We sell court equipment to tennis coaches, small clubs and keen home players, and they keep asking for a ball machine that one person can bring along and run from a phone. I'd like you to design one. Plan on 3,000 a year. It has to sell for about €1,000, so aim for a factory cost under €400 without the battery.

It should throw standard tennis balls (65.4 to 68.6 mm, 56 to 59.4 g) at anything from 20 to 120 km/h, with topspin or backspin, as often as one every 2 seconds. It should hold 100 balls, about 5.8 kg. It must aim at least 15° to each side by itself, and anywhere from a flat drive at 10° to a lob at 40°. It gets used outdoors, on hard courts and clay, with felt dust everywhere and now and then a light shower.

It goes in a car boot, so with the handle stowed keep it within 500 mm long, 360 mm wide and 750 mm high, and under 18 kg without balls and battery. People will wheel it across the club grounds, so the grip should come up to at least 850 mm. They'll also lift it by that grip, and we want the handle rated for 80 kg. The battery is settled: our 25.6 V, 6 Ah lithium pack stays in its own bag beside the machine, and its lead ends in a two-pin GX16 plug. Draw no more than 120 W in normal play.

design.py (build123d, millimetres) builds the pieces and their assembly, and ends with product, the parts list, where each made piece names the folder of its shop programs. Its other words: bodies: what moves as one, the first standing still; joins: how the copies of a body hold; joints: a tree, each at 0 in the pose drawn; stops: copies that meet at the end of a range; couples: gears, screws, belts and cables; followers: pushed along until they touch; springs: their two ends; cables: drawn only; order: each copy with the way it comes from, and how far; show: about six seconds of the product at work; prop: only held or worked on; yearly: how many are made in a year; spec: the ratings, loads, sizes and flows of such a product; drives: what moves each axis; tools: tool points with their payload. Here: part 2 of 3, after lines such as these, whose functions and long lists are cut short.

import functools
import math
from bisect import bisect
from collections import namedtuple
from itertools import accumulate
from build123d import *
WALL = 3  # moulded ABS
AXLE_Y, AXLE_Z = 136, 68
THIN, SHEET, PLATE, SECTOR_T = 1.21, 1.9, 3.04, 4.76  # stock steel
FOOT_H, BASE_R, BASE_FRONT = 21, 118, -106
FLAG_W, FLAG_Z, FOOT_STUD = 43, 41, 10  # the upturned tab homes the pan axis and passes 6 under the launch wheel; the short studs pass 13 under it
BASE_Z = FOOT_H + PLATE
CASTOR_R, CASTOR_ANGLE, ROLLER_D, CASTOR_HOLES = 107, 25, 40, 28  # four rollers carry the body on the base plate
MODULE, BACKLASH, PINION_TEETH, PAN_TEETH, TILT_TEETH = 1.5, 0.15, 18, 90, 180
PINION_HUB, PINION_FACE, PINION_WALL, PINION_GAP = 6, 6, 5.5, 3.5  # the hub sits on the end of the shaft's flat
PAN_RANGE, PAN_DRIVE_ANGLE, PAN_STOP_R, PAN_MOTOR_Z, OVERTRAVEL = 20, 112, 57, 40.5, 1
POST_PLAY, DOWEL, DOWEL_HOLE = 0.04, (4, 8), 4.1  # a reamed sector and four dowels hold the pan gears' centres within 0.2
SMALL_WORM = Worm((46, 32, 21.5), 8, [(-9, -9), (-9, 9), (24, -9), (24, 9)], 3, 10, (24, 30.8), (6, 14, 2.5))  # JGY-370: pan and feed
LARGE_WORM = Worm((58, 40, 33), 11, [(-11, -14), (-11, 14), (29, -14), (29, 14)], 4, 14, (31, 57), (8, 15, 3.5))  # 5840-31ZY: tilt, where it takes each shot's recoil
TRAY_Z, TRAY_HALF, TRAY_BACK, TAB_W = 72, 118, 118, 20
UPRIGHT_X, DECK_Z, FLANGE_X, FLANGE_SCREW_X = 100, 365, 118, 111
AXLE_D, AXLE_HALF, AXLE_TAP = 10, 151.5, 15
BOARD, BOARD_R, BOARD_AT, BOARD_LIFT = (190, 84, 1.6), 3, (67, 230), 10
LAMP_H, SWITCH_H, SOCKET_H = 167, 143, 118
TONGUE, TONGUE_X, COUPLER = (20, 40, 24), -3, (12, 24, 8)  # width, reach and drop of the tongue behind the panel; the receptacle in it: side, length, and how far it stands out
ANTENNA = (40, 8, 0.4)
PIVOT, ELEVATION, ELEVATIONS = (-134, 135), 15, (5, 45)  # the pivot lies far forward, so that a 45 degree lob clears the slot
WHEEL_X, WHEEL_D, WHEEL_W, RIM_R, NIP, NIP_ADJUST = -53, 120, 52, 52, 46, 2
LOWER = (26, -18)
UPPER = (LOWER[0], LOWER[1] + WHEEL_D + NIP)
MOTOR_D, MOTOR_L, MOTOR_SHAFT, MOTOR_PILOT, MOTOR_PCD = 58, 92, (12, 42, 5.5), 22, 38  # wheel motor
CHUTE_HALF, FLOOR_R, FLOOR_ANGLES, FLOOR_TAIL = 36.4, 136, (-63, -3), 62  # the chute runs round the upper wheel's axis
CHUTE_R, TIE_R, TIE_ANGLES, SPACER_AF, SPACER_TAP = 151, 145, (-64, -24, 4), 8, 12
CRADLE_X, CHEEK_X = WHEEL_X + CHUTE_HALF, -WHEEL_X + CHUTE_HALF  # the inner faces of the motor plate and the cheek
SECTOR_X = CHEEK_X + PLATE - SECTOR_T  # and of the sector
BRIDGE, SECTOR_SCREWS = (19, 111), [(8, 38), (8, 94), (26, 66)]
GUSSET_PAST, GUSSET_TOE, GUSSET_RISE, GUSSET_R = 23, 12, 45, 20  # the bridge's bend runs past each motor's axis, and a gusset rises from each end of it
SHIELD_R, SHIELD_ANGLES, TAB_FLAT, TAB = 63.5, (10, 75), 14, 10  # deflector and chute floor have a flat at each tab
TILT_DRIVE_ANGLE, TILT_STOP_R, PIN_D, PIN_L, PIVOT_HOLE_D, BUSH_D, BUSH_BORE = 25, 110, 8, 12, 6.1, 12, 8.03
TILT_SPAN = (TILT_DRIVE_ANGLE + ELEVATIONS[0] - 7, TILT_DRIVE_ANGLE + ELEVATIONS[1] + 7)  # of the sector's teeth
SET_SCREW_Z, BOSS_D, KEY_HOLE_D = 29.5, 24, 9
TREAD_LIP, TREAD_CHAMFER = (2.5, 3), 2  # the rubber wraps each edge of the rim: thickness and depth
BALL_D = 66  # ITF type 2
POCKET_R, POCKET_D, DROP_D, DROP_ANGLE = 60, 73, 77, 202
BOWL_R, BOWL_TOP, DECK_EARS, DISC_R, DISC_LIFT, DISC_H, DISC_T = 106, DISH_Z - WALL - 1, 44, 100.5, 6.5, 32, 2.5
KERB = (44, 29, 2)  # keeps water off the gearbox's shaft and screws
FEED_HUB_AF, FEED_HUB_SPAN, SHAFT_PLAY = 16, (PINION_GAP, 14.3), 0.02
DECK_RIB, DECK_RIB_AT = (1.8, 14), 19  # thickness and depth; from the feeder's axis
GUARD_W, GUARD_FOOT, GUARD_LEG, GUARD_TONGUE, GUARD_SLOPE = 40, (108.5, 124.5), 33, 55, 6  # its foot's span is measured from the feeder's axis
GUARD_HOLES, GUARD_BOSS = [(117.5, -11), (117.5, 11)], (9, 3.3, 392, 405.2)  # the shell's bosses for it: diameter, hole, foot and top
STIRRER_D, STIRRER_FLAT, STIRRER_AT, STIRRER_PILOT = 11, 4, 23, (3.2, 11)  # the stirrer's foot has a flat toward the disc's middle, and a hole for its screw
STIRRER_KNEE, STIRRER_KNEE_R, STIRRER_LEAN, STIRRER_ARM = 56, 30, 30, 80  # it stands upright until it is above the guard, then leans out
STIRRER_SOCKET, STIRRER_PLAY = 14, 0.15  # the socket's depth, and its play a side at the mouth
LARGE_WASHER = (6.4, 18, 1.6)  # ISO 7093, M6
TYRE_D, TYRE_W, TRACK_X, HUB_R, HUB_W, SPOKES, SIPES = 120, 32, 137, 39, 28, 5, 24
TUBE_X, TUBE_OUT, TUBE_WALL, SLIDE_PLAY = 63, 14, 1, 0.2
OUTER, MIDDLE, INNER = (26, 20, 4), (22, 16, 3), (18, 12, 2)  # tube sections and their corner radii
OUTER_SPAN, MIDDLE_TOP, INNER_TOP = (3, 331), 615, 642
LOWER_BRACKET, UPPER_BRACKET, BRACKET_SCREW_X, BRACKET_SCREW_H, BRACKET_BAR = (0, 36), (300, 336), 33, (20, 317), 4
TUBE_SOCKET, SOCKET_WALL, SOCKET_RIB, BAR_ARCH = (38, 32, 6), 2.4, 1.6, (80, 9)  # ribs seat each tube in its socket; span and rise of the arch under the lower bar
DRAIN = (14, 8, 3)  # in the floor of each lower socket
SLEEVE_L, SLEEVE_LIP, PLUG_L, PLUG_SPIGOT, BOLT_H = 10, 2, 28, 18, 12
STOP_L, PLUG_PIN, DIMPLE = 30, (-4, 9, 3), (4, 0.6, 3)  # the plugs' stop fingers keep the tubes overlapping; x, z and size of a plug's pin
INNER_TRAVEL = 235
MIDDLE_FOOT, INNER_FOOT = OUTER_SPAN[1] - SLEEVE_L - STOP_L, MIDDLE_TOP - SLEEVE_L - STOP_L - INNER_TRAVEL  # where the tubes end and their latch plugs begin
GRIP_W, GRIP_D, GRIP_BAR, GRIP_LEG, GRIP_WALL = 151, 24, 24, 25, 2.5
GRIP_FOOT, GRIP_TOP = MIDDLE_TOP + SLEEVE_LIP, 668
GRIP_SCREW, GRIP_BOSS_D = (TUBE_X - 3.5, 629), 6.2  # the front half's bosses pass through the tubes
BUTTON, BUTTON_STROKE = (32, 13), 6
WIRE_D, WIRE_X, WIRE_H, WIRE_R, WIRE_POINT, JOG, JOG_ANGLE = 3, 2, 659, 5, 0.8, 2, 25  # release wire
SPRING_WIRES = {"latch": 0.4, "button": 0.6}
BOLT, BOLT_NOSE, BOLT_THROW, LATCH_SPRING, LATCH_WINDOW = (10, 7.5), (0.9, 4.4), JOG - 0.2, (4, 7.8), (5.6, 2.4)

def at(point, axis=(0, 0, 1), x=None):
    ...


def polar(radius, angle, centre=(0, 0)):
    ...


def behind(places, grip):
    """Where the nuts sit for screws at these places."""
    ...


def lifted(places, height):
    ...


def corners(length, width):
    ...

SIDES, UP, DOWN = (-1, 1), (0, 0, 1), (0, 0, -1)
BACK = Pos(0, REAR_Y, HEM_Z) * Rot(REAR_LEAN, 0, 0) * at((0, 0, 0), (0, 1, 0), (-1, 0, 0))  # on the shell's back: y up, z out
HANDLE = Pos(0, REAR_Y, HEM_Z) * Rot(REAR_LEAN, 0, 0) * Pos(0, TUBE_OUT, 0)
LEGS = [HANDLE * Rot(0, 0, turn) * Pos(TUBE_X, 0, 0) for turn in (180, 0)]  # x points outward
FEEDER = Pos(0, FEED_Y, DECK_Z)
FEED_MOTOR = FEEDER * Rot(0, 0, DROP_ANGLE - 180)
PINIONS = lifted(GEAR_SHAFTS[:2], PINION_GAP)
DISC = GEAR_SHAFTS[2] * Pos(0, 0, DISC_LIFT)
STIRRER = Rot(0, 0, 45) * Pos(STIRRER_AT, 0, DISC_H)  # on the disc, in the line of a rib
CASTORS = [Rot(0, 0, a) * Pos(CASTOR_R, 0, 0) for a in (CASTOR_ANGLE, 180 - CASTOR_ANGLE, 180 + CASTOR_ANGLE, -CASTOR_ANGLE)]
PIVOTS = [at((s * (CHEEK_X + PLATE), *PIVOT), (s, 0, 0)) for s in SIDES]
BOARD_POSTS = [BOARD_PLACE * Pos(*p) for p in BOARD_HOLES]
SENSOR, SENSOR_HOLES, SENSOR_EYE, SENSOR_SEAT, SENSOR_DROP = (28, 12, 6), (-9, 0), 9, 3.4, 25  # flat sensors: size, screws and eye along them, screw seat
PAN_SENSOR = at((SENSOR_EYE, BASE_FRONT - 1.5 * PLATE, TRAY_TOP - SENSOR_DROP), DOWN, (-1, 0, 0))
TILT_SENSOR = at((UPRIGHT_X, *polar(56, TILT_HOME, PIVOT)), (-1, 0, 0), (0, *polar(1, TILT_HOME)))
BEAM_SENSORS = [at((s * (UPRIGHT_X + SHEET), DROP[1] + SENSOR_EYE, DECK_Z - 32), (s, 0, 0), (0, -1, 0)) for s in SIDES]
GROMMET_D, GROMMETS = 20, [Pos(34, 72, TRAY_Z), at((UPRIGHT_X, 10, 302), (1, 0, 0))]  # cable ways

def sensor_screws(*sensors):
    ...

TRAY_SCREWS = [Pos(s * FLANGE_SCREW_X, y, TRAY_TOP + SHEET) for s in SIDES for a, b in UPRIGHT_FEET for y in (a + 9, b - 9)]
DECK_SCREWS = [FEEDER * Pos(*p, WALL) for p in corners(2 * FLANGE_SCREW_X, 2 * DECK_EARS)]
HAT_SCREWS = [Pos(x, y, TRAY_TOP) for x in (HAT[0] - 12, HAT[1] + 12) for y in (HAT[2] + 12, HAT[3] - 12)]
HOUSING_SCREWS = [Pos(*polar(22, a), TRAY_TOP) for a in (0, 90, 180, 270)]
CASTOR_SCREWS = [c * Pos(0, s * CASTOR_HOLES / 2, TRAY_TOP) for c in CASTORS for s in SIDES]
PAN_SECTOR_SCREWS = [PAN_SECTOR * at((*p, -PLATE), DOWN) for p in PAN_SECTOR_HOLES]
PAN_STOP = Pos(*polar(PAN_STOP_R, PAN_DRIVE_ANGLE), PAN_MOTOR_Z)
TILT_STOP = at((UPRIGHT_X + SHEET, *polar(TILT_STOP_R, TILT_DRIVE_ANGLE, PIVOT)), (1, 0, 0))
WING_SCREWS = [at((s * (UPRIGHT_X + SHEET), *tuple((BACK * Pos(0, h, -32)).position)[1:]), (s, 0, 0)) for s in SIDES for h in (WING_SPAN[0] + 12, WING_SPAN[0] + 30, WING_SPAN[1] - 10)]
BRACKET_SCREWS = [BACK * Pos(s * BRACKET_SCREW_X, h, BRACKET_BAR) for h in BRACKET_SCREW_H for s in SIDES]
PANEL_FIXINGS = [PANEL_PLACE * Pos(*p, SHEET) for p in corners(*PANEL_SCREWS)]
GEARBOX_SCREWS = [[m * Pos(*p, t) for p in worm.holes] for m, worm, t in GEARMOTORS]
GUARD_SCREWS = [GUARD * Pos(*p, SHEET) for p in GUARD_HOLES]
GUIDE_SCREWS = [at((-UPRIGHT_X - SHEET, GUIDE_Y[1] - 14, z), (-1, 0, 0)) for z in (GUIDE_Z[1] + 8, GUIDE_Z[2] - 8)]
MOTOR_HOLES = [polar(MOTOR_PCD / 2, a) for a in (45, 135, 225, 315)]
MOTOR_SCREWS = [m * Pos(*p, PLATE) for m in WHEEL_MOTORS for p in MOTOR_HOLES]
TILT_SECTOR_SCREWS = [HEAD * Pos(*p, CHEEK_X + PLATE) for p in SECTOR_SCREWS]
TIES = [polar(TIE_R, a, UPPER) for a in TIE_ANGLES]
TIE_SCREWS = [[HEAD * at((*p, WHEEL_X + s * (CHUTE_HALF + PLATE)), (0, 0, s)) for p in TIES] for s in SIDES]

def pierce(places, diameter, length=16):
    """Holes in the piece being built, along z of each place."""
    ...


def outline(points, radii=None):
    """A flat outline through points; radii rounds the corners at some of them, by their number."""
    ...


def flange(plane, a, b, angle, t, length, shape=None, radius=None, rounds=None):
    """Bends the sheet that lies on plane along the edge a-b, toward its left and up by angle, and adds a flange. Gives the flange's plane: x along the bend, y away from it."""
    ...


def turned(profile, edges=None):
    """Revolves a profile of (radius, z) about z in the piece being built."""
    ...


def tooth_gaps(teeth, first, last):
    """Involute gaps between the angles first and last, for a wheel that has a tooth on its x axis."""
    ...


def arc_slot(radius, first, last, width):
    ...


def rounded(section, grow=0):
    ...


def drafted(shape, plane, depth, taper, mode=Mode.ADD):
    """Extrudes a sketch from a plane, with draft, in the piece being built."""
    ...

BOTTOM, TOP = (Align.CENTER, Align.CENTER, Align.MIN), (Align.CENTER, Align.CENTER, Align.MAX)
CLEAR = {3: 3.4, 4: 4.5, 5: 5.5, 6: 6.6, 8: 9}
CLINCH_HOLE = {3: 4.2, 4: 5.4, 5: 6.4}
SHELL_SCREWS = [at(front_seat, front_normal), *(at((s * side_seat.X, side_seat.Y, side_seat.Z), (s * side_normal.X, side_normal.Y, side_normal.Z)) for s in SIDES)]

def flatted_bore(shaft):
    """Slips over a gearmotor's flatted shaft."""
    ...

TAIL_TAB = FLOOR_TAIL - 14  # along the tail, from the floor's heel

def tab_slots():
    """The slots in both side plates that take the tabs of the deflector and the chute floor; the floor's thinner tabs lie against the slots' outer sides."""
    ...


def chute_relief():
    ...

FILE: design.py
CHUTE_EDGE = [polar(CHUTE_R, a, UPPER) for a in (-68, -30, 8)]
# The side plates wall the chute to the tip of its tail, then dip under the ball sensor's beam.
TAIL_EDGE = [polar(FLOOR_TAIL, FLOOR_ANGLES[1] + 90, polar(FLOOR_R + out, FLOOR_ANGLES[1], UPPER)) for out in (5, -20)]
SHIELD_EDGE = [*TAIL_EDGE, polar(105, 30, UPPER), *(polar(76, a, UPPER) for a in (62, 90))]


def make_cradle():
    """Carries both wheel motors; the bridge holds them square against the ball's squeeze, and reaches across to the tilt sector."""
    r = MOTOR_D / 2 + 1
    front, plate = LOWER[0] - r, Plane.XY.offset(CRADLE_X)
    low, high = LOWER[1] - GUSSET_PAST, UPPER[1] + GUSSET_PAST
    with BuildPart() as cradle:
        with BuildSketch(plate):
            with BuildLine():
                Line((front, low), polar(r, 255, LOWER))
                ThreePointArc(*(polar(r, a, LOWER) for a in (255, 290, 320)))
                Line(polar(r, 320, LOWER), CHUTE_EDGE[0])
                ThreePointArc(*CHUTE_EDGE)
                Polyline(CHUTE_EDGE[2], *SHIELD_EDGE, (front, high), (front, low))
            make_face()
            add([tab_slots(), chute_relief()], mode=Mode.SUBTRACT)
            with Locations(LOWER):
                Circle(MOTOR_PILOT / 2 + 0.15, mode=Mode.SUBTRACT)
                with Locations(*MOTOR_HOLES):
                    Circle(CLEAR[4] / 2, mode=Mode.SUBTRACT)
            with Locations(UPPER):  # slots set the nip from 44 to 48
                SlotCenterToCenter(2 * NIP_ADJUST, MOTOR_PILOT + 0.3, rotation=90, mode=Mode.SUBTRACT)
                with Locations(*MOTOR_HOLES):
                    SlotCenterToCenter(2 * NIP_ADJUST, CLEAR[4], rotation=90, mode=Mode.SUBTRACT)
            with Locations(*TIES):
                Circle(CLEAR[5] / 2, mode=Mode.SUBTRACT)
        extrude(amount=PLATE)
        span, width = SECTOR_X - CRADLE_X - 4 * PLATE, BRIDGE[1] - BRIDGE[0]
        first, last, root = BRIDGE[0] - low, BRIDGE[1] - low, high - low
        gusseted = [(0, 0), (root, 0), (root, GUSSET_TOE), (last, GUSSET_RISE), (last, span), (first, span), (first, GUSSET_RISE), (0, GUSSET_TOE)]
        bridge = flange(plate, (front, low), (front, high), 90, PLATE, span, gusseted, rounds={2: 4, 3: GUSSET_R, 6: GUSSET_R, 7: 4})
        flange(bridge, (first, span), (last, span), 90, PLATE, 40, [(0, 0), (width, 0), (width, 17), (width - 21, 40), (0, 40)])  # cut back from the stop screw's path
        pierce([Pos(*p, SECTOR_X) for p in SECTOR_SCREWS], CLEAR[5])
    return cradle.part


def make_cheek():
    with BuildPart() as cheek:
        with BuildSketch():
            with BuildLine():
                ThreePointArc((-13, 0), polar(13, 230), polar(13, 280))
                Line(polar(13, 280), CHUTE_EDGE[0])
                ThreePointArc(*CHUTE_EDGE)
                Polyline(CHUTE_EDGE[2], *SHIELD_EDGE, (-6, UPPER[1] + 20), (-13, 0))
            make_face()
            add([tab_slots(), chute_relief()], mode=Mode.SUBTRACT)
            with Locations((UPPER[0] + 16, UPPER[1] - 10)):
                SlotOverall(104, 66, rotation=90, mode=Mode.SUBTRACT)
            Circle(PIVOT_HOLE_D / 2, mode=Mode.SUBTRACT)
            with Locations(*TIES):
                Circle(CLEAR[5] / 2, mode=Mode.SUBTRACT)
        extrude(amount=PLATE)
    return cheek.part


def make_tilt_sector(hobbed=True):
    low, high = (TILT_DRIVE_ANGLE + e for e in ELEVATIONS)
    tip, (first, last) = MODULE * (TILT_TEETH / 2 + 1), TILT_SPAN
    with BuildPart() as sector:
        with BuildSketch():
            with BuildLine():
                ThreePointArc(*(polar(tip, a) for a in (first, low, last)))
                Polyline(polar(tip, last), polar(tip - 8, last + 2), (-6, 108), (-13, 0))
                ThreePointArc((-13, 0), polar(13, 235), polar(13, 290))
                Polyline(polar(13, 290), polar(tip - 8, first - 1), polar(tip, first))
            make_face()
            if hobbed:
                add(tooth_gaps(TILT_TEETH, first - 0.5, last + 0.5), mode=Mode.SUBTRACT)
            add(arc_slot(TILT_STOP_R, low - OVERTRAVEL, high + OVERTRAVEL, 5.6), mode=Mode.SUBTRACT)
            Circle(PIVOT_HOLE_D / 2, mode=Mode.SUBTRACT)
            with Locations(*SECTOR_SCREWS):
                Circle(CLEAR[5] / 2, mode=Mode.SUBTRACT)
        extrude(amount=SECTOR_T)
    return sector.part


def tabbed(length, middle):
    """A flat from the cradle (x = 0) to the cheek, with a tab for each; the cradle's tab has a lead-in."""
    a, b, ear, far = middle - TAB / 2, middle + TAB / 2, PLATE - 0.3, 2 * CHUTE_HALF - 0.3
    return [(far, 0), (far, a), (far + ear, a), (far + ear, b), (far, b), (far, length), (0, length), (0, b), (0.7 - PLATE, b), (-PLATE, b - 0.7), (-PLATE, a + 0.7), (0.7 - PLATE, a), (0, a), (0, 0)]


def first_flat(radius, angle):
    return Plane(Rot(0, 0, angle) * at((radius, -TAB_FLAT / 2, CHUTE_HALF - 0.3), (1, 0, 0), DOWN))


def rolled(radius, angles, t, length, middle):
    """Two tabbed flats that touch this radius at these angles, and a roll between them, in the piece being built. Gives the second flat's plane."""
    first, turn = first_flat(radius, angles[0]), angles[1] - angles[0]
    extrude(first * outline(tabbed(TAB_FLAT, TAB_FLAT / 2)), t, dir=first.z_dir)
    return flange(first, (0, TAB_FLAT), (2 * CHUTE_HALF - 0.3, TAB_FLAT), -turn, t, length, tabbed(length, middle), radius - TAB_FLAT / 2 / math.tan(math.radians(turn / 2)))


def make_chute_floor():
    """The ball rolls on it between the side plates, round the upper wheel into the nip; about the wheel's axis."""
    with BuildPart() as floor:
        rolled(FLOOR_R, FLOOR_ANGLES, THIN, TAB_FLAT / 2 + FLOOR_TAIL, TAB_FLAT / 2 + TAIL_TAB)
    return floor.part


def make_chute_spacer():
    with BuildPart() as spacer:
        with BuildSketch():
            RegularPolygon(SPACER_AF / 2, 6, major_radius=False)
        extrude(amount=CHUTE_HALF, both=True)
        pierce([Pos(0, 0, s * CHUTE_HALF) for s in SIDES], 5, 2 * SPACER_TAP)
    return spacer.part


def make_deflector():
    """Roofs the upper wheel, so that a falling ball slides back into the chute; about the wheel's axis."""
    with BuildPart() as deflector:
        second = rolled(SHIELD_R, SHIELD_ANGLES, SHEET, TAB_FLAT, TAB_FLAT / 2)
        flange(second, (0, TAB_FLAT), (2 * CHUTE_HALF - 0.3, TAB_FLAT), -58, SHEET, 5, radius=57)
    return deflector.part


BUSH_FLANGE, BUSH_L = UPRIGHT_X - CHEEK_X - PLATE - 0.25, PIN_L - 0.4
BUSH_PROFILE = [(8, 0), (8, BUSH_FLANGE), (BUSH_D / 2 + 0.04, BUSH_FLANGE), (BUSH_D / 2 + 0.04, BUSH_L - 0.5), (BUSH_D / 2 - 0.46, BUSH_L)]


def make_pivot_bush():
    with BuildPart() as bush:
        turned([(BUSH_BORE / 2, 0), *BUSH_PROFILE, (BUSH_BORE / 2, BUSH_L)])
    return bush.part


RIM_HALF, BOSS_SPAN = WHEEL_W / 2 - TREAD_LIP[0], (-4, 33.5)


def make_wheel_hub(rim=((RIM_R, -RIM_HALF), (RIM_R, RIM_HALF)), drilled=True):
    """Die-cast flywheel, its rim turned true to its bore; z points to the motor. Each wheel is balanced to G6.3 by drill spots in its web, which are left out"""
    boss = BOSS_D / 2
    with BuildPart() as hub:
        turned([(RIM_R - 4.5, RIM_HALF), (RIM_R - 5.5, 2), (boss, 2), (boss - 0.8, BOSS_SPAN[1]), (0, BOSS_SPAN[1]), (0, BOSS_SPAN[0]), (boss - 1, BOSS_SPAN[0]), (boss, -2), (RIM_R - 5.5, -2), (RIM_R - 4.5, -RIM_HALF), *rim],
               {1: 2, 2: 2, 7: 1, 8: 2})
        pierce([Pos(p) for p in MOTOR_HOLES], KEY_HOLE_D)  # a key reaches the motor's screws through these, to set the nip
        if drilled:
            pierce([Pos()], MOTOR_SHAFT[0], 80)
            pierce([at((boss - 3, 0, SET_SCREW_Z), (1, 0, 0))], 4, 10)
    return hub.part


def make_wheel_tread():
    """Bonded to the bare, blasted rim, in a mould that centres the hub by its bore."""
    r, w, c, lip = WHEEL_D / 2, WHEEL_W / 2, TREAD_CHAMFER, RIM_R - TREAD_LIP[1]
    with BuildPart() as tread:
        turned([(lip, -w), (r - c, -w), (r, c - w), (r, w - c), (r - c, w), (lip, w), (lip, RIM_HALF), (RIM_R, RIM_HALF), (RIM_R, -RIM_HALF), (lip, -RIM_HALF)])
    return tread.part


# ================================================================ feeder
def make_feed_deck():
    height, (thick, deep), rib, motor = BOWL_TOP - DECK_Z, DECK_RIB, DECK_RIB_AT, Plane(FEEDER.inverse() * FEED_MOTOR)
    with BuildPart() as deck:
        turned([(0, 0), (BOWL_R + 3.4, 0), (BOWL_R + 2.8, height), (BOWL_R + 0.6, height), (BOWL_R, WALL), (0, WALL)], {4: 1.5})
        with BuildSketch():
            with Locations((0, -DECK_EARS), (0, DECK_EARS)):
                SlotOverall(2 * FLANGE_X + 2, 20)
            Circle(BOWL_R, mode=Mode.SUBTRACT)
        extrude(amount=WALL)
        reach = math.sqrt(BOWL_R**2 - rib**2) - 9  # three ribs round the gearbox carry the heap of balls
        for middle, size in (((-rib, 0), (thick, 2 * reach)), *((((reach - rib) / 2, side * rib), (reach + rib, thick)) for side in SIDES)):
            drafted(Pos(middle) * rounded((*size, 0.5)), motor, -deep, 0.6)
        with BuildSketch(motor.offset(WALL)):
            with Locations((SMALL_WORM.middle - 0.5, 0)):
                RectangleRounded(*KERB[:2], 5)
                RectangleRounded(KERB[0] - 3, KERB[1] - 3, 3.5, mode=Mode.SUBTRACT)
        extrude(amount=KERB[2])
        pierce([Pos(*polar(POCKET_R, DROP_ANGLE))], DROP_D)
        pierce([Pos()], SMALL_WORM.pilot + 0.2)
        pierce([FEEDER.inverse() * p for p in GEARBOX_SCREWS[2]], CLEAR[3])
        pierce([FEEDER.inverse() * p for p in DECK_SCREWS], CLEAR[4])
    return deck.part


DISC_FLOOR = FEED_HUB_SPAN[1] - DISC_LIFT


def stirrer_foot(grow=0):
    with BuildSketch() as foot:
        Circle(STIRRER_D / 2 + grow)
        split(bisect_by=Plane.YZ.offset(-STIRRER_FLAT - grow))
    return foot.sketch


def make_feed_disc():
    """Four pockets, four stirring ribs, a socket for the stirrer, and a well with a hexagon socket under it."""
    mouth = Plane(STIRRER).offset(STIRRER_SOCKET)
    with BuildPart() as disc:
        turned([(0, DISC_H - DISC_T), (DISC_R, DISC_H - DISC_T), (DISC_R - 0.03, DISC_H), (0, DISC_H)])
        with PolarLocations(POCKET_R, 4):
            Cone(POCKET_D / 2 + 2, POCKET_D / 2 + 3, DISC_H - DISC_T, align=BOTTOM)
            Cone(POCKET_D / 2 - 0.2, POCKET_D / 2 + 0.5, DISC_H, align=BOTTOM, mode=Mode.SUBTRACT)
        turned([(0, 0), (11.6, 0), (12.4, DISC_H), (12, DISC_H + 14), (0, DISC_H + 14)])
        for angle in (45, 135, 225, 315):
            ends = [Plane(Rot(0, 0, angle) * at((x, 0, DISC_H), (1, 0, 0), (0, 1, 0))) * outline([(-1.25, 0), (1.25, 0), (1.25 - h / 35, h), (h / 35 - 1.25, h)]) for x, h in ((11, 13), (DISC_R - 5, 3))]
            loft(ends, ruled=True)
        drafted(stirrer_foot(STIRRER_PLAY + DISC_T), Plane(STIRRER), STIRRER_SOCKET, 1)
        drafted(stirrer_foot(STIRRER_PLAY), mouth, -STIRRER_SOCKET, 0.55, Mode.SUBTRACT)
        pierce([STIRRER], CLEAR[4])
        with Locations((0, 0, DISC_FLOOR + 3)):
            Cone(8.6, 9.6, DISC_H + 11 - DISC_FLOOR, align=BOTTOM, mode=Mode.SUBTRACT)
        with BuildSketch(mode=Mode.PRIVATE) as socket:
            RegularPolygon(FEED_HUB_AF / 2 + 0.2, 6, major_radius=False)
        drafted(socket.sketch, Plane.XY, DISC_FLOOR, 0.6, Mode.SUBTRACT)
        pierce([Pos()], CLEAR[3], 40)
    return disc.part


def make_stirrer():
    """A soft finger that turns with the disc and breaks the arches that the balls build over it; it bends away from a wedged ball."""
    with BuildPart() as stirrer:
        extrude(stirrer_foot(), STIRRER_SOCKET + 1)
        with BuildLine(Plane.XZ) as spine:
            FilletPolyline((0, STIRRER_SOCKET + 1), (0, STIRRER_KNEE), polar(STIRRER_ARM, 90 - STIRRER_LEAN, (0, STIRRER_KNEE)), radius=STIRRER_KNEE_R)
        with BuildSketch(Plane.XY.offset(STIRRER_SOCKET + 1)):
            Circle(STIRRER_D / 2)
        sweep(path=spine.line)
        fillet(stirrer.faces().sort_by(Axis.Z)[-1].edges(), STIRRER_D / 2 - 1)
        Cylinder(STIRRER_PILOT[0] / 2, STIRRER_PILOT[1], align=BOTTOM, mode=Mode.SUBTRACT)
    return stirrer.part


def make_feed_hub():
    with BuildPart() as hub:
        with BuildSketch():
            RegularPolygon(FEED_HUB_AF / 2, 6, major_radius=False)
            add(flatted_bore(SMALL_WORM.shaft), mode=Mode.SUBTRACT)
        extrude(amount=FEED_HUB_SPAN[1] - FEED_HUB_SPAN[0])
    return hub.part


def make_feed_guard():
    """Reaches over the drop hole from the rim, and turns aside any ball that rides on the one in the pocket; the floor stays open on both sides of it."""
    (heel, toe), w = GUARD_FOOT, GUARD_W / 2
    with BuildPart() as guard:
        extrude(outline([(heel, -w), (toe, -w), (toe, w), (heel, w)], {1: 6, 2: 6}), SHEET)
        leg = flange(Plane.XY, (heel, -w), (heel, w), 90, SHEET, GUARD_LEG)
        flange(leg, (0, GUARD_LEG), (GUARD_W, GUARD_LEG), -90 - GUARD_SLOPE, SHEET, GUARD_TONGUE, rounds={2: w - 2, 3: w - 2})
        pierce([Pos(p) for p in GUARD_HOLES], CLEAR[4])
    return guard.part


# ================================================================ trolley
def make_axle():
    with BuildPart() as axle:
        Cylinder(AXLE_D / 2, 2 * AXLE_HALF)
        pierce([Pos(0, 0, s * AXLE_HALF) for s in SIDES], 6, 2 * AXLE_TAP)
    return axle.part


TROLLEY_RIM = [(HUB_R, -HUB_W / 2), (HUB_R + 0.5, 0), (HUB_R, HUB_W / 2)]


def make_trolley_hub():
    """z points outward; the sleeve reaches in to the upright."""
    w, bore, end = HUB_W / 2, AXLE_D / 2 + 0.15, UPRIGHT_X + SHEET + 0.4 - TRACK_X
    with BuildPart() as hub:
        turned([*TROLLEY_RIM, (HUB_R - 3, w), (HUB_R - 3.5, 3), (23, 3), (22, w), (bore, w), (bore + 0.45, end), (bore + 2.2, end), (bore + 3.2, w - 3), (19.3, w - 3), (20.2, 0), (HUB_R - 3.3, 0), (HUB_R - 2.8, -w)],
               dict.fromkeys((4, 5, 10, 11, 13), 1))
        for k in range(SPOKES):
            section = Plane(Rot(0, 0, 360 * k / SPOKES) * at((21, 0, 3), (1, 0, 0), (0, 1, 0)))
            extrude(section * outline([(-1.7, 0), (1.7, 0), (1.4, w - 3.5), (-1.4, w - 3.5)]), HUB_R - 23)
    return hub.part


def make_trolley_tyre():
    r, w = TYRE_D / 2, TYRE_W / 2
    with BuildPart() as tyre:
        turned([*TROLLEY_RIM[::-1], (HUB_R + 3, -w), (r - 0.6, -w), (r, 0), (r - 0.6, w), (HUB_R + 3, w)], {4: 9, 6: 9})
        with BuildSketch(mode=Mode.PRIVATE) as sipes:
            with PolarLocations(r - 5, SIPES):
                Rectangle(16, 1.4, rotation=12)
        with BuildPart(mode=Mode.PRIVATE) as core:
            turned([(0, 1.5 - w), (r - 2, 1.5 - w), (r - 2, w - 1.5), (0, w - 1.5)], {1: 7.5, 2: 7.5})
        with BuildPart(mode=Mode.SUBTRACT):
            for side in SIDES:
                extrude(Plane.XY.offset(side * 4) * sipes.sketch, side * w)
            add(core.part, mode=Mode.SUBTRACT)
    return tyre.part


# ================================================================ telescopic handle; z runs up its tubes
MIDDLE_BOLT, INNER_BOLT = MIDDLE_FOOT - PLUG_L + BOLT_H, INNER_FOOT - PLUG_L + BOLT_H
OUTER_HOLES, MIDDLE_HOLES = (MIDDLE_BOLT,), (INNER_BOLT, INNER_BOLT + INNER_TRAVEL)  # the middle stage latches only when it is out, so the grip can always draw it up
DIMPLE_Z = -3.3  # from the middle tube's top


def tube(section, low, high, windows=(), holes=()):
    """windows: heights at which a latch bolt drops in; holes: x, z and diameter, from front to back."""
    with BuildPart() as piece:
        with BuildSketch(Plane.XY.offset(low)):
            add(rounded(section))
            add(rounded(section, -TUBE_WALL), mode=Mode.SUBTRACT)
        extrude(amount=high - low)
        for h in windows:
            with Locations((0, 0, h)):
                Box(section[0] + 2, *LATCH_WINDOW, mode=Mode.SUBTRACT)
        for x, z, diameter in holes:
            pierce([at((x, 0, z), (0, 1, 0))], diameter, 20)
    return piece.part


MIDDLE_DRILLED, INNER_DRILLED = ([(PLUG_PIN[0], foot + PLUG_PIN[1], PLUG_PIN[2])] for foot in (MIDDLE_FOOT, INNER_FOOT))
INNER_DRILLED.append((GRIP_SCREW[0] - TUBE_X, GRIP_SCREW[1], GRIP_BOSS_D + 0.3))


def make_outer_tube():
    return tube(OUTER, *OUTER_SPAN, OUTER_HOLES)


def make_middle_tube(staked=True):
    with BuildPart() as piece:
        add(tube(MIDDLE, MIDDLE_FOOT, MIDDLE_TOP, MIDDLE_HOLES, MIDDLE_DRILLED))
        for side in SIDES if staked else ():  # a dimple in each broad wall holds the sleeve
            for depth, mode in ((0, Mode.SUBTRACT), (TUBE_WALL, Mode.ADD)):
                with Locations((0, side * (MIDDLE[1] / 2 - depth - DIMPLE[1] / 2), MIDDLE_TOP + DIMPLE_Z)):
                    Box(*DIMPLE, mode=mode)
    return piece.part


def make_inner_tube():
    return tube(INNER, INNER_FOOT, INNER_TOP, holes=INNER_DRILLED)


SLEEVE_NOTCH = (DIMPLE[0] + 1, SLEEVE_LIP - DIMPLE_Z + DIMPLE[2] / 2 + 0.05)  # width and depth


def sleeve(outside, inside, notched=False):
    """Sits in the mouth of one tube, guides the next and stops its plug."""
    top = Plane.XY.offset(SLEEVE_LIP)
    with BuildPart() as piece:
        drafted(rounded(outside), top, -SLEEVE_LIP, 1)
        drafted(rounded(outside, -TUBE_WALL), Plane.XY, -SLEEVE_L, 0.6)
        drafted(rounded(inside, SLIDE_PLAY + 0.05), top, -SLEEVE_L - SLEEVE_LIP, 0.6, Mode.SUBTRACT)
        if notched:
            drafted(rounded((SLEEVE_NOTCH[0], 2 * outside[1], 1)), top, -SLEEVE_NOTCH[1], 0.6, Mode.SUBTRACT)
    return piece.part


def make_outer_sleeve():
    return sleeve(OUTER, MIDDLE)  # the upper bracket holds its lip down


def make_middle_sleeve():
    return sleeve(MIDDLE, INNER, notched=True)


BOLT_Z, THROAT = BOLT_H - PLUG_L, (-3.4, 7)  # in a plug; the closed part of the wire's lane, from the bolt


def plug_sizes(slides_in, wire_x):
    """A plug's half width and half depth, the heel of its bolt, and the two sides of the wire's lane."""
    x, y = (size / 2 - TUBE_WALL - SLIDE_PLAY for size in slides_in[:2])
    return x, y, x + SLIDE_PLAY - BOLT[0], (wire_x - JOG - 1.9, wire_x + WIRE_D / 2 + 0.1)


def box(x0, x1, z0, z1):
    return outline([(x0, z0), (x1, z0), (x1, z1), (x0, z1)])


def bolt_pocket(slides_in, sits_in, wire_x):
    """Room for the bolt and its spring, open toward +x, and a funnel that leads the wire into the bolt."""
    x, _, heel, lane = plug_sizes(slides_in, wire_x)
    funnel = [(1.8, BOLT_Z + THROAT[0]), (1.8, BOLT_Z + 3), (sits_in[1] / 2 - TUBE_WALL - 2, BOLT_Z + THROAT[1])]
    with BuildPart() as room:
        for pocket, floor in ((outline(funnel + [(-u, z) for u, z in funnel[::-1]]), lane[0]),
                              (box(-BOLT[1] / 2 - 0.25, BOLT[1] / 2 + 0.25, BOLT_Z - 1.2, BOLT_Z + 1.2), heel - BOLT_THROW - 0.6),
                              (box(-2.4, 2.4, BOLT_Z - 2.4, BOLT_Z + 2.4), heel - LATCH_SPRING[1] - 0.05)):
            drafted(pocket, Plane.YZ.offset(x), floor - x, 0.6)
    return room.part


def plug(slides_in, sits_in, wire_x):
    """The foot of a tube; z = 0 is the tube's end."""
    x, y, _, lane = plug_sizes(slides_in, wire_x)
    sx, sy = (size / 2 - TUBE_WALL for size in sits_in[:2])
    (low, high), web = (BOLT_Z + z for z in THROAT), lane[0] - 1.8
    back = Plane((0, y, 0), x_dir=(1, 0, 0), z_dir=(0, -1, 0))
    with BuildPart() as piece:
        for hx, hy, z0, z1, r in ((x, y, -PLUG_L, 0, slides_in[2]), (sx, sy, -1, PLUG_SPIGOT, sits_in[2])):
            with BuildPart():
                for way in SIDES:
                    drafted(box(-hx, hx, z0, z1), Plane.XZ, way * hy, 0.6)
                extrude(Plane.XY.offset(z0) * rounded((2 * hx + 0.2, 2 * hy + 0.2, r - 0.5)), z1 - z0, mode=Mode.INTERSECT)
        for way in SIDES:  # stop fingers
            extrude(Plane.XZ * box(*sorted((way * sits_in[0] / 2, way * x)), -1, STOP_L), 3, both=True)
        for pocket, floor in ((box(2.4 - x, web, BOLT_Z + 4.4, -2.2), 2.2 - y), (box(2.4 - x, web, 2.2 - PLUG_L, BOLT_Z - 4.4), 2.2 - y),  # coring
                              (box(2 - sx, web, 0.4, PLUG_PIN[1] - 3.3), 2 - sy), (box(2 - sx, web, PLUG_PIN[1] + 3.3, PLUG_SPIGOT - 2), 2 - sy),
                              (box(*lane, -PLUG_L - 1, low + 0.2), 2 - sy), (box(*lane, high - 0.2, PLUG_SPIGOT + 1), 2 - sy)):  # the wire's lane
            drafted(pocket, back, y - floor, 0.6, Mode.SUBTRACT)
        for way in SIDES:  # coring beside the bolt
            drafted(box(2.2 - x, x - 2.2, BOLT_Z - 2.6, BOLT_Z + 2.6), back.offset(y - way * y), way * (y - 5.6), 0.6, Mode.SUBTRACT)
        add(bolt_pocket(slides_in, sits_in, wire_x), mode=Mode.SUBTRACT)
        pierce([at((PLUG_PIN[0], 0, PLUG_PIN[1]), (0, 1, 0))], PLUG_PIN[2], 20)
    return piece.part


MIDDLE_PLUG, INNER_PLUG = (OUTER, MIDDLE, WIRE_X + 2 * JOG), (MIDDLE, INNER, WIRE_X + JOG)


def make_middle_plug():
    return plug(*MIDDLE_PLUG)


def make_inner_plug():
    return plug(*INNER_PLUG)

def make_latch_bolt():
    """x = 0 is the shoulder that rests on the tube's wall; the wire's ramp runs through the window."""
    wire = WIRE_X + JOG - MIDDLE[0] / 2 + TUBE_WALL
    with BuildPart() as bolt:
        with BuildSketch():
            Rectangle(*BOLT, align=(Align.MAX, Align.CENTER))
            Rectangle(*BOLT_NOSE, align=(Align.MIN, Align.CENTER))
            with Locations((wire - WIRE_D / 2 - 0.2, 0)):
                Rectangle(WIRE_D + JOG + 0.3, WIRE_D + 0.5, align=(Align.MIN, Align.CENTER), mode=Mode.SUBTRACT)
        extrude(amount=SHEET / 2, both=True)
    return bolt.part


def coil(outer, wire, length):
    with BuildPart() as spring:
        Cylinder(outer / 2, length, align=BOTTOM)
        Cylinder(outer / 2 - wire, length, align=BOTTOM, mode=Mode.SUBTRACT)
    return spring.part


def make_latch_spring():
    return coil(LATCH_SPRING[0], SPRING_WIRES["latch"], LATCH_SPRING[1])


BUTTON_SPRING = (7, GRIP_TOP - GRIP_BAR + GRIP_WALL, WIRE_H - WIRE_D / 2)


def make_button_spring():
    return coil(BUTTON_SPRING[0], SPRING_WIRES["button"], BUTTON_SPRING[2] - BUTTON_SPRING[1])


def wire_corners():
    """The corners of the release wire in x and z, from one tip to the other; each leg has a ramp just above each bolt."""
    x, rise = TUBE_X + WIRE_X, JOG / math.tan(math.radians(JOG_ANGLE))
    low, high = (h + SHEET / 2 + 0.3 for h in (MIDDLE_BOLT, INNER_BOLT))
    leg = [(x + 2 * JOG, low - 6), (x + 2 * JOG, low), (x + JOG, low + rise), (x + JOG, high), (x, high + rise), (x, WIRE_H)]
    return leg + [(-u, z) for u, z in leg[::-1]]


def make_release_wire():
    with BuildPart() as wire:
        with BuildLine(Plane.XZ) as path:
            FilletPolyline(*wire_corners(), radius=WIRE_R)
        with BuildSketch(Plane((wire_corners()[0][0], 0, wire_corners()[0][1]))):
            Circle(WIRE_D / 2)
        sweep(path=path.line)
        chamfer(wire.edges().group_by(Axis.Z)[0], WIRE_POINT)  # the tips find the lower bolts again when the handle is pushed in
    return wire.part


BUTTON_FOOT, BUTTON_LEDGE, BUTTON_TOP = WIRE_H - 3, GRIP_TOP - GRIP_WALL - 0.2, GRIP_TOP + 1.5
YOKE = (2 * (TUBE_X + WIRE_X), 7, 6.3)  # backs the wire and straddles both its corners


def make_button():
    with BuildPart() as button:
        drafted(rounded((BUTTON[0] + 4, BUTTON[1] + 2, 4)), Plane.XY.offset(BUTTON_FOOT), BUTTON_LEDGE - BUTTON_FOOT, 1)
        drafted(rounded((*BUTTON, 5)), Plane.XY.offset(BUTTON_LEDGE), BUTTON_TOP - BUTTON_LEDGE, 2)
        fillet(button.faces().sort_by(Axis.Z)[-1].edges(), 1.2)
        drafted(rounded((*YOKE[:2], 1)), Plane.XY.offset(BUTTON_FOOT), YOKE[2], 1)
        drafted(rounded((BUTTON[0] - 2, BUTTON[1] - 3, 3.5)), Plane.XY.offset(BUTTON_FOOT), BUTTON_TOP - BUTTON_FOOT - 2.2, 3, Mode.SUBTRACT)
        with BuildSketch(Plane.YZ):  # the spring holds the wire in this groove
            with Locations((0, WIRE_H)):
                Circle(WIRE_D / 2)
                Rectangle(WIRE_D, 6, align=(Align.CENTER, Align.MAX))
        extrude(amount=YOKE[0], both=True, mode=Mode.SUBTRACT)
    return button.part


def grip_outline(inset):
    x, gap, low = GRIP_W / 2 - inset, GRIP_W / 2 - GRIP_LEG + inset, GRIP_FOOT + inset
    under, top = GRIP_TOP - GRIP_BAR + inset, GRIP_TOP - inset
    return outline([(gap, low), (x, low), (x, top), (-x, top), (-x, low), (-gap, low), (-gap, under), (gap, under)], {2: 18 - inset, 3: 18 - inset, 6: 8 + inset, 7: 8 + inset})


def grip_half(rear):
    """Half the grip, toward -y; the rear one is turned round."""
    depth, boss = GRIP_D / 2, 4 if rear else GRIP_BOSS_D / 2
    with BuildPart() as half:
        drafted(grip_outline(0), Plane.XZ, depth, 1.5)
        fillet(half.faces().sort_by(Axis.Y)[0].edges().filter_by(lambda e: e.center().Z > GRIP_FOOT + 2), 6)
        with BuildPart(mode=Mode.SUBTRACT) as room:
            drafted(grip_outline(GRIP_WALL), Plane.XZ, depth - GRIP_WALL, 1.5)
            fillet(room.faces().sort_by(Axis.Y)[0].edges().filter_by(lambda e: e.center().Z > GRIP_FOOT + 4), 2)
            for side in SIDES:  # a rib and a screw boss seat each tube
                drafted(rounded((GRIP_LEG + 4, 2.2, 0.5)), Plane((side * TUBE_X, -depth, INNER_TOP - 5), x_dir=(1, 0, 0), z_dir=(0, 1, 0)), depth, 1, Mode.SUBTRACT)
                with Locations(at((side * GRIP_SCREW[0], -INNER[1] / 2, GRIP_SCREW[1]), (0, -1, 0))):
                    Cone(boss, boss + 0.4, depth, align=BOTTOM, mode=Mode.SUBTRACT)
                rib = BUTTON_FOOT - BUTTON_STROKE  # these two hold the spring and stop the button
                drafted(rounded((1.8, 10, 0.5)), Plane((side * 4.6, -depth, rib - 4.85), x_dir=(1, 0, 0), z_dir=(0, 1, 0)), depth, 1, Mode.SUBTRACT)
                guide = Plane((side * BUTTON[0] / 3, -depth, WIRE_H - 1), x_dir=(1, 0, 0), z_dir=(0, 1, 0))  # and these two guide it
                drafted(rounded((1.5, 17, 0.5)), guide, depth - BUTTON[1] / 2 - 1.15, 1, Mode.SUBTRACT)
        for side in SIDES:
            drafted(rounded((INNER[0] + 0.2, INNER_TOP - GRIP_FOOT + 2, 0.5)), Plane((side * TUBE_X, 0, (GRIP_FOOT + INNER_TOP) / 2), x_dir=(1, 0, 0), z_dir=(0, -1, 0)), INNER[1] / 2, 0.7, Mode.SUBTRACT)
            with Locations(at((side * GRIP_SCREW[0], -INNER[1] / 2, GRIP_SCREW[1]), (0, -1, 0))):
                if rear:
                    Cylinder(1.6, depth, align=BOTTOM, mode=Mode.SUBTRACT)
                    with Locations((0, 0, GRIP_SEAT - INNER[1] / 2)):
                        Cone(2.9, 3.1, depth, align=BOTTOM, mode=Mode.SUBTRACT)
                else:
                    Cone(GRIP_BOSS_D / 2 - 0.15, GRIP_BOSS_D / 2, INNER[1], align=TOP)
                    with Locations((0, 0, -INNER[1])):
                        Cone(1.25, 1.1, INNER[1] + 3, align=BOTTOM, mode=Mode.SUBTRACT)
        extrude(Plane.XY.offset(BUTTON_LEDGE - 1) * rounded((*BUTTON, 5), 0.3), 6, mode=Mode.SUBTRACT)
    return half.part


GRIP_SEAT = 8.5


def make_grip_front():
    return grip_half(rear=False)


def make_grip_back():
    return grip_half(rear=True)


SOCKET_Y = TUBE_SOCKET[1] / 2 - TUBE_OUT


def socket_cells():
    """The inside of a socket: the tube's seat, three cells behind it and one on each side."""
    x, back = TUBE_SOCKET[0] / 2 - SOCKET_WALL, TUBE_SOCKET[1] - TUBE_OUT - SOCKET_WALL
    pitch = (2 * x + SOCKET_RIB) / 3
    rear = [Pos(k * pitch, back - 5.5) * rounded((pitch - SOCKET_RIB, 11, 2)) for k in (-1, 0, 1)]
    return [rounded(OUTER, 0.45), *rear, Pos(0, -3.5) * rounded((2 * x, 13, 3.5))]


def handle_bracket(span, screw_h, way):
    """Two sockets for the outer tubes on a bar that is screwed to the shell's back; they open upward if way is 1, else downward."""
    closed, mouth = span[::way]
    depth, start, bar = span[1] - span[0], Plane.XY.offset(mouth), 2 * TUBE_X - TUBE_SOCKET[0]
    with BuildPart() as bracket:
        for side in SIDES:
            drafted(Pos(side * TUBE_X, SOCKET_Y) * rounded(TUBE_SOCKET), start, -way * depth, 0.6)
        fillet(bracket.edges().filter_by_position(Axis.Z, closed - 0.1, closed + 0.1), 2.5)
        for y, size, run in ((BRACKET_BAR / 2 - TUBE_OUT, (bar + 12, BRACKET_BAR), depth - 6), (5 - TUBE_OUT, (bar + 4, 8), 3)):  # bar and its stiffening ledge
            drafted(Pos(0, y) * rounded((*size, 0.5)), start, -way * run, 0.6)
        if way > 0:
            with BuildSketch(Plane.XZ):
                with Locations((0, closed + 6)):
                    Ellipse(BAR_ARCH[0] / 2, BAR_ARCH[1])
            extrude(amount=2 * TUBE_OUT, mode=Mode.SUBTRACT)
        for side in SIDES:
            for cell in socket_cells():
                drafted(Pos(side * TUBE_X, 0) * cell, start, -way * (depth - 3), 0.6, Mode.SUBTRACT)
            extrude(Plane.XY.offset(closed) * Pos(side * TUBE_X, 0) * (rounded(DRAIN) if way > 0 else rounded(MIDDLE, 0.5)), 4 * way, mode=Mode.SUBTRACT)
        pierce([at((s * BRACKET_SCREW_X, -TUBE_OUT, screw_h), (0, 1, 0)) for s in SIDES], CLEAR[5], 12)
    return bracket.part


def make_lower_handle_bracket():
    return handle_bracket(LOWER_BRACKET, BRACKET_SCREW_H[0], 1)


def make_upper_handle_bracket():
    return handle_bracket(UPPER_BRACKET, BRACKET_SCREW_H[1], -1)


# ================================================================ bought parts
def drive_recess(top, across, depth, cross=False):
    with BuildSketch(Plane.XY.offset(top), mode=Mode.PRIVATE) as recess:
        if cross:
            Rectangle(across, across / 4)
            Rectangle(across / 4, across)
        else:
            RegularPolygon(across / 2, 6, major_radius=False)
    return extrude(Plane.XY.offset(top) * recess.sketch_local, -depth, mode=Mode.PRIVATE)


def screw(standard, d, length):
    """ISO 7380 button, ISO 4762 cap, ISO 7045 pan head, and the pan head for plastics."""
    head, height, key = {"ISO7380": {4: (7.6, 2.2, 2.5), 5: (9.5, 2.75, 3), 6: (10.5, 3.3, 4), 8: (14, 4.4, 5)}, "ISO4762": {5: (8.5, 5, 4), 6: (10, 6, 5)},
                         "ISO7045": {3: (5.6, 2.4, 3), 4: (8, 3.1, 4.4)}, "TAPPING": {2.9: (5.5, 2.4, 3), 4.2: (8, 3.5, 4.4)}}[standard][d]
    rim, crown = {"ISO7380": (0.15, 0.4), "ISO4762": (0.9, 0.9)}.get(standard, (0.45, 0.6))
    point = 0.4 * d if standard == "TAPPING" else 0.12 * d
    with BuildPart() as piece:
        with BuildSketch(Plane.XZ):
            with BuildLine():
                Polyline((crown * head / 2, height), (0, height), (0, -length), (d / 2 - point, -length), (d / 2, point * (1 + (standard == "TAPPING")) - length), (d / 2, 0), (head / 2, 0), (head / 2, rim * height))
                SagittaArc((head / 2, rim * height), (crown * head / 2, height), -0.11 * (1 - rim) * height)
            make_face()
        revolve(axis=Axis.Z)
        add(drive_recess(height, key, 0.55 * height, standard in ("ISO7045", "TAPPING")), mode=Mode.SUBTRACT)
    return piece.part


def set_screw(d, length):
    with BuildPart() as piece:
        turned([(0, 0), (d / 2, 0), (d / 2, 0.12 * d - length), (0.38 * d, -length), (0, -length)])
        add(drive_recess(0, d / 2, 2.3), mode=Mode.SUBTRACT)
    return piece.part


def shoulder_screw():
    """ISO 7379, 8 f9 x 12, M6; z = 0 is the shoulder's end."""
    with BuildPart() as piece:
        turned([(0, -11), (2.4, -11), (3, -10.4), (3, 0), (PIN_D / 2 - 0.02, 0), (PIN_D / 2 - 0.02, PIN_L), (6.5, PIN_L), (6.5, PIN_L + 5), (6, PIN_L + 5.5), (0, PIN_L + 5.5)])
        add(drive_recess(PIN_L + 5.5, 4, 3), mode=Mode.SUBTRACT)
    return piece.part


def ring(bore, outside, height):
    with BuildPart() as piece:
        turned([(bore / 2, 0), (outside / 2, 0), (outside / 2, height), (bore / 2, height)])
    return piece.part


def nut(d, across, height, collar=0):
    with BuildPart() as piece:
        with BuildSketch():
            RegularPolygon(across / 2, 6, major_radius=False)
        extrude(amount=height)
        if collar:
            with Locations((0, 0, height)):
                Cone(across / 2 - 0.2, across / 2 - 0.7, collar, align=BOTTOM)
        pierce([Pos()], d, 40)
    return piece.part


def clinch_nut(d):
    body, height, shank = {3: 6.3, 4: 7.9, 5: 8.7}[d] / 2, 1.5 if d == 3 else 2, CLINCH_HOLE[d] / 2
    with BuildPart() as piece:
        turned([(d / 2, -0.9), (shank, -0.9), (shank, 0), (body, 0), (body, height), (d / 2, height)])
    return piece.part


def weld_nut():
    """DIN 928, M6, as welded."""
    with BuildPart() as piece:
        Box(10, 10, 5, align=BOTTOM)
        pierce([Pos()], 6)
    return piece.part


def dowel():
    r, length = DOWEL[0] / 2, DOWEL[1]
    with BuildPart() as piece:
        turned([(0, 0), (r - 0.4, 0), (r, 0.4), (r, length - 0.4), (r - 0.4, length), (0, length)])
    return piece.part


def foot():
    with BuildPart() as piece:
        turned([(0, -FOOT_H), (18, -FOOT_H), (15, 0), (3, 0), (3, FOOT_STUD - 0.6), (2.4, FOOT_STUD), (0, FOOT_STUD)], {1: 1.5, 2: 2})
    return piece.part


ROLLER_Z, CASTOR_PLATE = BASE_Z + ROLLER_D / 2, 5


def castor_fork():
    """x runs along its axle; z is the height over the court."""
    with BuildPart() as fork:
        with BuildSketch(Plane.YZ):
            add(outline([(-20, TRAY_Z), (-20, TRAY_Z - 6), (-7, ROLLER_Z - 7), (7, ROLLER_Z - 7), (20, TRAY_Z - 6), (20, TRAY_Z)], {2: 6, 3: 6}))
        extrude(amount=10, both=True)
        with Locations((0, 0, TRAY_Z - CASTOR_PLATE)):
            Box(16, 50, 50, align=TOP, mode=Mode.SUBTRACT)
        with Locations(at((0, 0, ROLLER_Z), (1, 0, 0))):
            Cylinder(3, 23)
        pierce([Pos(0, s * CASTOR_HOLES / 2, TRAY_Z) for s in SIDES], 4, 12)
    return fork.part


def castor_roller():
    with BuildPart() as roller:
        turned([(3.05, -7.8), (6, -7.8), (6, -7), (ROLLER_D / 2, -7), (ROLLER_D / 2, 7), (6, 7), (6, 7.8), (3.05, 7.8)], {3: 3, 4: 3})
    return roller.part


def gearbox_lead(worm):
    """The six-way socket on the encoder."""
    return Pos(worm.middle + worm.box[0] / 2 + worm.motor[1] + 6, 0, -worm.motor[0] - 2)


def gearmotor(worm):
    """The mounting face is z = 0; motor and encoder lie along x."""
    d, length = worm.motor
    with BuildPart() as case:
        with BuildSketch():
            with Locations((worm.middle, 0)):
                RectangleRounded(*worm.box[:2], 3)
        extrude(amount=-worm.box[2])
        turned([(0, 0), (worm.pilot / 2 - 0.02, 0), (worm.pilot / 2 - 0.02, 1.2), (worm.pilot / 2 - 0.32, 1.5), (0, 1.5)])
        with Locations(at((worm.middle + worm.box[0] / 2, 0, -d / 2 - 0.5), (1, 0, 0))):
            Cylinder(d / 2, length, align=BOTTOM)
            with Locations((0, 0, length)):
                Cylinder(d / 2 - 1, 11, align=BOTTOM)  # encoder
        with Locations(gearbox_lead(worm)):
            Box(6, 14, 6, align=BOTTOM)
        pierce([Pos(*p) for p in worm.holes], worm.screw, 2 * worm.screw + 8)
        pierce([Pos()], worm.shaft[0] + 0.04, 24)
    return case.part


def flatted_shaft(size, inside, flat_from):
    d, length, flat = size
    with BuildPart() as shaft:
        turned([(0, -inside), (d / 2 - 0.015, -inside), (d / 2 - 0.015, length - 0.4), (d / 2 - 0.415, length), (0, length)])
        with Locations((flat, 0, flat_from)):
            Box(d, d, length, align=(Align.MIN, Align.CENTER, Align.MIN), mode=Mode.SUBTRACT)
    return shaft.part


def gearmotor_shaft(worm):
    with BuildPart() as shaft:
        add(flatted_shaft(worm.shaft, 11.9, PINION_GAP))
        pierce([Pos(0, 0, worm.shaft[1])], 3, 18)
    return shaft.part


MOTOR_LEAD = Pos(MOTOR_D / 2 + 4, 0, 8 - MOTOR_L)


def wheel_motor():
    r, bore = MOTOR_D / 2, MOTOR_SHAFT[0] / 2
    with BuildPart() as case:
        turned([(bore + 1.1, 2.5), (MOTOR_PILOT / 2, 2.5), (MOTOR_PILOT / 2, 0), (r, 0), (r, -10), (r - 0.6, -10), (r - 0.6, 16 - MOTOR_L), (r, 16 - MOTOR_L), (r, 2 - MOTOR_L), (r - 2, -MOTOR_L), (0, -MOTOR_L), (0, -70),
                (bore + 0.03, -70), (bore + 0.03, 0), (bore + 1.1, 0)])
        with Locations(MOTOR_LEAD * Rot(0, 90, 0)):
            Cylinder(4.5, 8, align=TOP)  # lead grommet
        pierce([Pos(*p) for p in MOTOR_HOLES], 4, 19)
    return case.part


def wheel_motor_shaft():
    r, collar = MOTOR_SHAFT[0] / 2 + 1, CRADLE_X + PLATE - WHEEL_X - BOSS_SPAN[1]
    with BuildPart() as shaft:
        add(flatted_shaft(MOTOR_SHAFT, 69.9, collar + 1))
        turned([(0, 0.1), (r, 0.1), (r, collar), (0, collar)])
    return shaft.part


def sensor():
    with BuildPart() as piece:
        with BuildSketch():
            RectangleRounded(*SENSOR[:2], 1.5)
        extrude(amount=SENSOR[2])
        with Locations(*((x, 0, SENSOR[2]) for x in SENSOR_HOLES)):
            CounterBoreHole(1.6, 3, SENSOR[2] - SENSOR_SEAT)
    return piece.part


def grommet():
    r = GROMMET_D / 2
    with BuildPart() as piece:
        turned([(r - 2, -2), (r + 2, -2), (r + 2, 0), (r, 0), (r, SHEET), (r + 2, SHEET), (r + 2, SHEET + 2), (r - 2, SHEET + 2)], {1: 1.2, 6: 1.2})
    return piece.part


def cable_clip(d):
    """Self-adhesive; the cable runs along x."""
    with BuildPart() as piece:
        Box(2 * d + 4, 2 * d + 4, 1, align=BOTTOM)
        with Locations(at((0, 0, 1 + d / 2), (1, 0, 0))):
            Cylinder(d / 2 + 0.9, 6)
            Cylinder(d / 2 + 0.05, 20, mode=Mode.SUBTRACT)
    return piece.part


TAB_X, TAB_Y = 4.5, 5


def rocker_switch():
    with BuildPart() as piece:
        Box(24, 21, 2, align=BOTTOM)
        Box(22, 19, 13, align=TOP)
        extrude(Plane.XZ * outline([(-9.5, 2), (9.5, 2), (9.5, 5.5), (-9.5, 3)]), 8, both=True)
        extrude(Plane.XZ * outline([(-11.6, -SHEET), (11.6, -SHEET), (10.9, -9), (-10.9, -9)]), 3, both=True)  # sprung barbs
        with Locations(*((*p, -13) for p in corners(2 * TAB_X, 2 * TAB_Y))):
            Box(0.8, 4.8, 7, align=TOP)
    return piece.part


def panel_lamp():
    with BuildPart() as piece:
        turned([(0, -12), (4, -12), (4, 0), (5, 0), (5, 1.2), (3.4, 1.6), (2.4, 3), (0, 3.5)])
        with Locations((-1.5, 0, -12), (1.5, 0, -12)):
            Box(0.5, 2.8, 6.5, align=TOP)
    return piece.part


def supply_socket():
    """GX16, two pins."""
    with BuildPart() as piece:
        turned([(0, -10), (8, -10), (8, 0), (9.5, 0), (9.5, 1.5), (7.8, 1.5), (7.8, 7), (6.3, 7), (6.3, -3), (0, -3)])
        with Locations((-3, 0, -6), (3, 0, -6)):
            Cylinder(1.2, 19)
        with Locations((0, 6.3, -3)):
            Cylinder(1, 10, align=BOTTOM)  # key
    return piece.part


PLUG_SIDE, PLUG_DEPTH = 9.6, 10


def receptacle():
    """Four-way, for a panel; z = 0 is the tongue's rear face."""
    side, length, out = COUPLER
    with BuildPart() as piece:
        Box(side + 4, side - 2, 1.5, align=BOTTOM)
        with Locations((0, 0, out)):
            Box(side, side, length, align=TOP)
            Box(PLUG_SIDE + 0.2, PLUG_SIDE + 0.2, PLUG_DEPTH, align=TOP, mode=Mode.SUBTRACT)
        with Locations((0, PLUG_SIDE / 2, out)):
            Box(1.2, 1.6, PLUG_DEPTH, align=TOP)  # key
        barb = side / 2 + 0.6
        extrude(Plane.XZ * outline([(-barb, -SHEET - 0.1), (barb, -SHEET - 0.1), (side / 2, -9), (-side / 2, -9)]), 3, both=True)  # sprung ears
        extrude(Plane.YZ * outline([(-side / 2, out - 4), (-barb, out - 4), (-side / 2, out - 1)]), 2, both=True)  # catch
    return piece.part


def panel_plug():
    """Its latch hooks under the receptacle's catch; in the receptacle's frame."""
    side, _, out = COUPLER
    y = -side / 2
    with BuildPart() as piece:
        with Locations((0, 0, out)):
            Box(PLUG_SIDE, PLUG_SIDE, 2 * PLUG_DEPTH)
        with Locations((0, PLUG_SIDE / 2, out + 0.2)):
            Box(1.4, 1.8, PLUG_DEPTH + 1, align=TOP, mode=Mode.SUBTRACT)  # keyway
        latch = [(y + 2, out + 8), (y - 1.8, out + 8), (y - 1.8, out - 6), (y - 0.8, out - 6), (y - 0.1, out - 4.8), (y - 0.1, out - 4.1), (y - 0.8, out - 4.1), (y - 0.8, out + 6), (y + 2, out + 6)]
        extrude(Plane.YZ * outline(latch), 2, both=True)
    return piece.part


def antenna():
    with BuildPart() as piece:
        extrude(rounded((*ANTENNA[:2], 1)), ANTENNA[2])
    return piece.part


def tennis_ball():
    with BuildPart() as ball:
        Sphere(BALL_D / 2)
    return ball.part


# ================================================================ the load: tennis balls as they lie in the hopper, lowest first
BALLS = [  # none lies in the stirrer's way
    (-64, 116, 436), (66, 116, 436), (102, -49, 437), (-29, -124, 438), (-92, -109, 439), (10, -63, 440), (98, 59, 440), (1, 116, 440), (36, -124, 440), (98, -112, 453),
    (-50, -70, 470), (106, 5, 475), (-99, 74, 475), (55, -54, 485), (-67, -135, 494), (97, 98, 494), (-3, -144, 496), (33, 114, 496), (-32, 114, 497), (-108, -85, 498),
    (-109, -20, 500), (56, -117, 502), (109, -81, 509), (2, -83, 516), (-90, 114, 525), (-109, 38, 528), (108, 43, 528), (-59, -59, 533), (112, -21, 534), (102, -141, 540),
    (-103, -143, 548), (56, -49, 550), (-41, -119, 552), (7, 113, 556), (87, 114, 556), (4, -165, 557), (9, 18, 558), (-114, -80, 563), (37, -109, 564), (-115, -15, 564),
    (-6, -44, 569), (72, 12, 572), (116, -68, 579), (-53, 112, 579), (63, -166, 585), (-88, 57, 586), (-52, -170, 590), (111, 61, 590), (-66, -49, 596), (-17, 62, 598),
    (112, -128, 602), (48, 72, 602), (-77, -112, 606), (-14, -96, 606), (119, -11, 610), (60, -37, 613), (-53, 12, 616), (22, 16, 621), (93, 115, 621), (-119, 13, 622),
    (-121, -51, 631), (-13, -37, 633), (8, 111, 634), (97, -180, 638), (82, 32, 641), (121, -66, 644), (-28, -199, 645), (8, -142, 647), (36, -200, 650), (31, -81, 651),
    (-79, 60, 651), (-115, -127, 656), (82, -120, 659), (-54, -144, 668),
]


# ================================================================ assembly
ON_PANEL = {name: BACK * Pos(0, h, SHEET) for name, h in (("lamp", LAMP_H), ("switch", SWITCH_H), ("socket", SOCKET_H))}
ROLLERS = [c * at((0, 0, ROLLER_Z), (1, 0, 0)) for c in CASTORS]
BOLTS = [leg * Pos(section[0] / 2 - TUBE_WALL, 0, h) for section, h in ((OUTER, MIDDLE_BOLT), (MIDDLE, INNER_BOLT)) for leg in LEGS]
LATCH_SPRINGS = [b * at((-BOLT[0], 0, 0), (-1, 0, 0)) for b in BOLTS]
PLUG_PINS = [[leg * at((PLUG_PIN[0], section[1] / 2, foot + PLUG_PIN[1]), (0, -1, 0)) for leg in LEGS] for section, foot in ((MIDDLE, MIDDLE_FOOT), (INNER, INNER_FOOT))]
AXLE_ENDS = [at((s * AXLE_HALF, AXLE_Y, AXLE_Z), (s, 0, 0)) for s in SIDES]
POST_HEAD, POST_FOOT, DISC_SEAT = Pos(0, 0, TRAY_Z), at((0, 0, FOOT_H), DOWN), FEED_MOTOR * Pos(0, 0, FEED_HUB_SPAN[1] + 3)
UPRIGHT_SENSORS = {"left upright": BEAM_SENSORS[:1], "right upright": [BEAM_SENSORS[1], TILT_SENSOR]}

# Fasteners: kind, then where they go
HARDWARE = {
    "Screw M3x6": {"pan gearmotor": GEARBOX_SCREWS[0], "board": lifted(BOARD_POSTS, BOARD[2])},
    "Screw M3x8": {"feed gearmotor": GEARBOX_SCREWS[2], "pan sensor": sensor_screws(PAN_SENSOR), **{f"{k} sensors": sensor_screws(*v) for k, v in UPRIGHT_SENSORS.items()}},
    "Screw M3x10": {"feed disc": lifted([DISC_SEAT], 0.5)},
    "Screw M4x8": {"left feet": TRAY_SCREWS[:4], "right feet": TRAY_SCREWS[4:], "deck": DECK_SCREWS, "pan drive": HAT_SCREWS, "housing": HOUSING_SCREWS, "wings": WING_SCREWS, "tilt gearmotor": GEARBOX_SCREWS[1],
                   "guide": GUIDE_SCREWS, "castors": CASTOR_SCREWS},
    "Screw M4x10": {"wheel motors": MOTOR_SCREWS},
    "Cover screw": {"shell": SHELL_SCREWS, "panel": PANEL_FIXINGS},
    "Screw M5x12": {"handle": BRACKET_SCREWS, "cheek": TIE_SCREWS[0], "spacers": TIE_SCREWS[1]},
    "Screw M5x16": {"pan sector": PAN_SECTOR_SCREWS, "tilt sector": TILT_SECTOR_SCREWS},
    "Screw M6x12": {"post head": lifted([POST_HEAD], LARGE_WASHER[2])},
    "Screw M8x16": {"post foot": lifted([POST_FOOT], 2)},
    "Axle screw": {"axle": lifted(AXLE_ENDS, LARGE_WASHER[2])},
    "Pan stop screw": {"pan stop": [PAN_STOP]},
    "Tilt stop screw": {"tilt stop": [TILT_STOP]},
    "Shoulder screw": {"left pivot": PIVOTS[:1], "right pivot": PIVOTS[1:]},
    "Grip screw": {"grip": [HANDLE * at((s * GRIP_SCREW[0], GRIP_SEAT, GRIP_SCREW[1]), (0, 1, 0)) for s in SIDES]},
    "Guard screw": {"guard": GUARD_SCREWS},
    "Stirrer screw": {"stirrer": behind([DISC * STIRRER], DISC_T)},
    "Set screw M3": {name: [p * at((worm.shaft[2] + 6, 0, PINION_HUB / 2), (1, 0, 0))] for name, p, worm in zip(("pan pinion", "tilt pinion"), PINIONS, (SMALL_WORM, LARGE_WORM))},
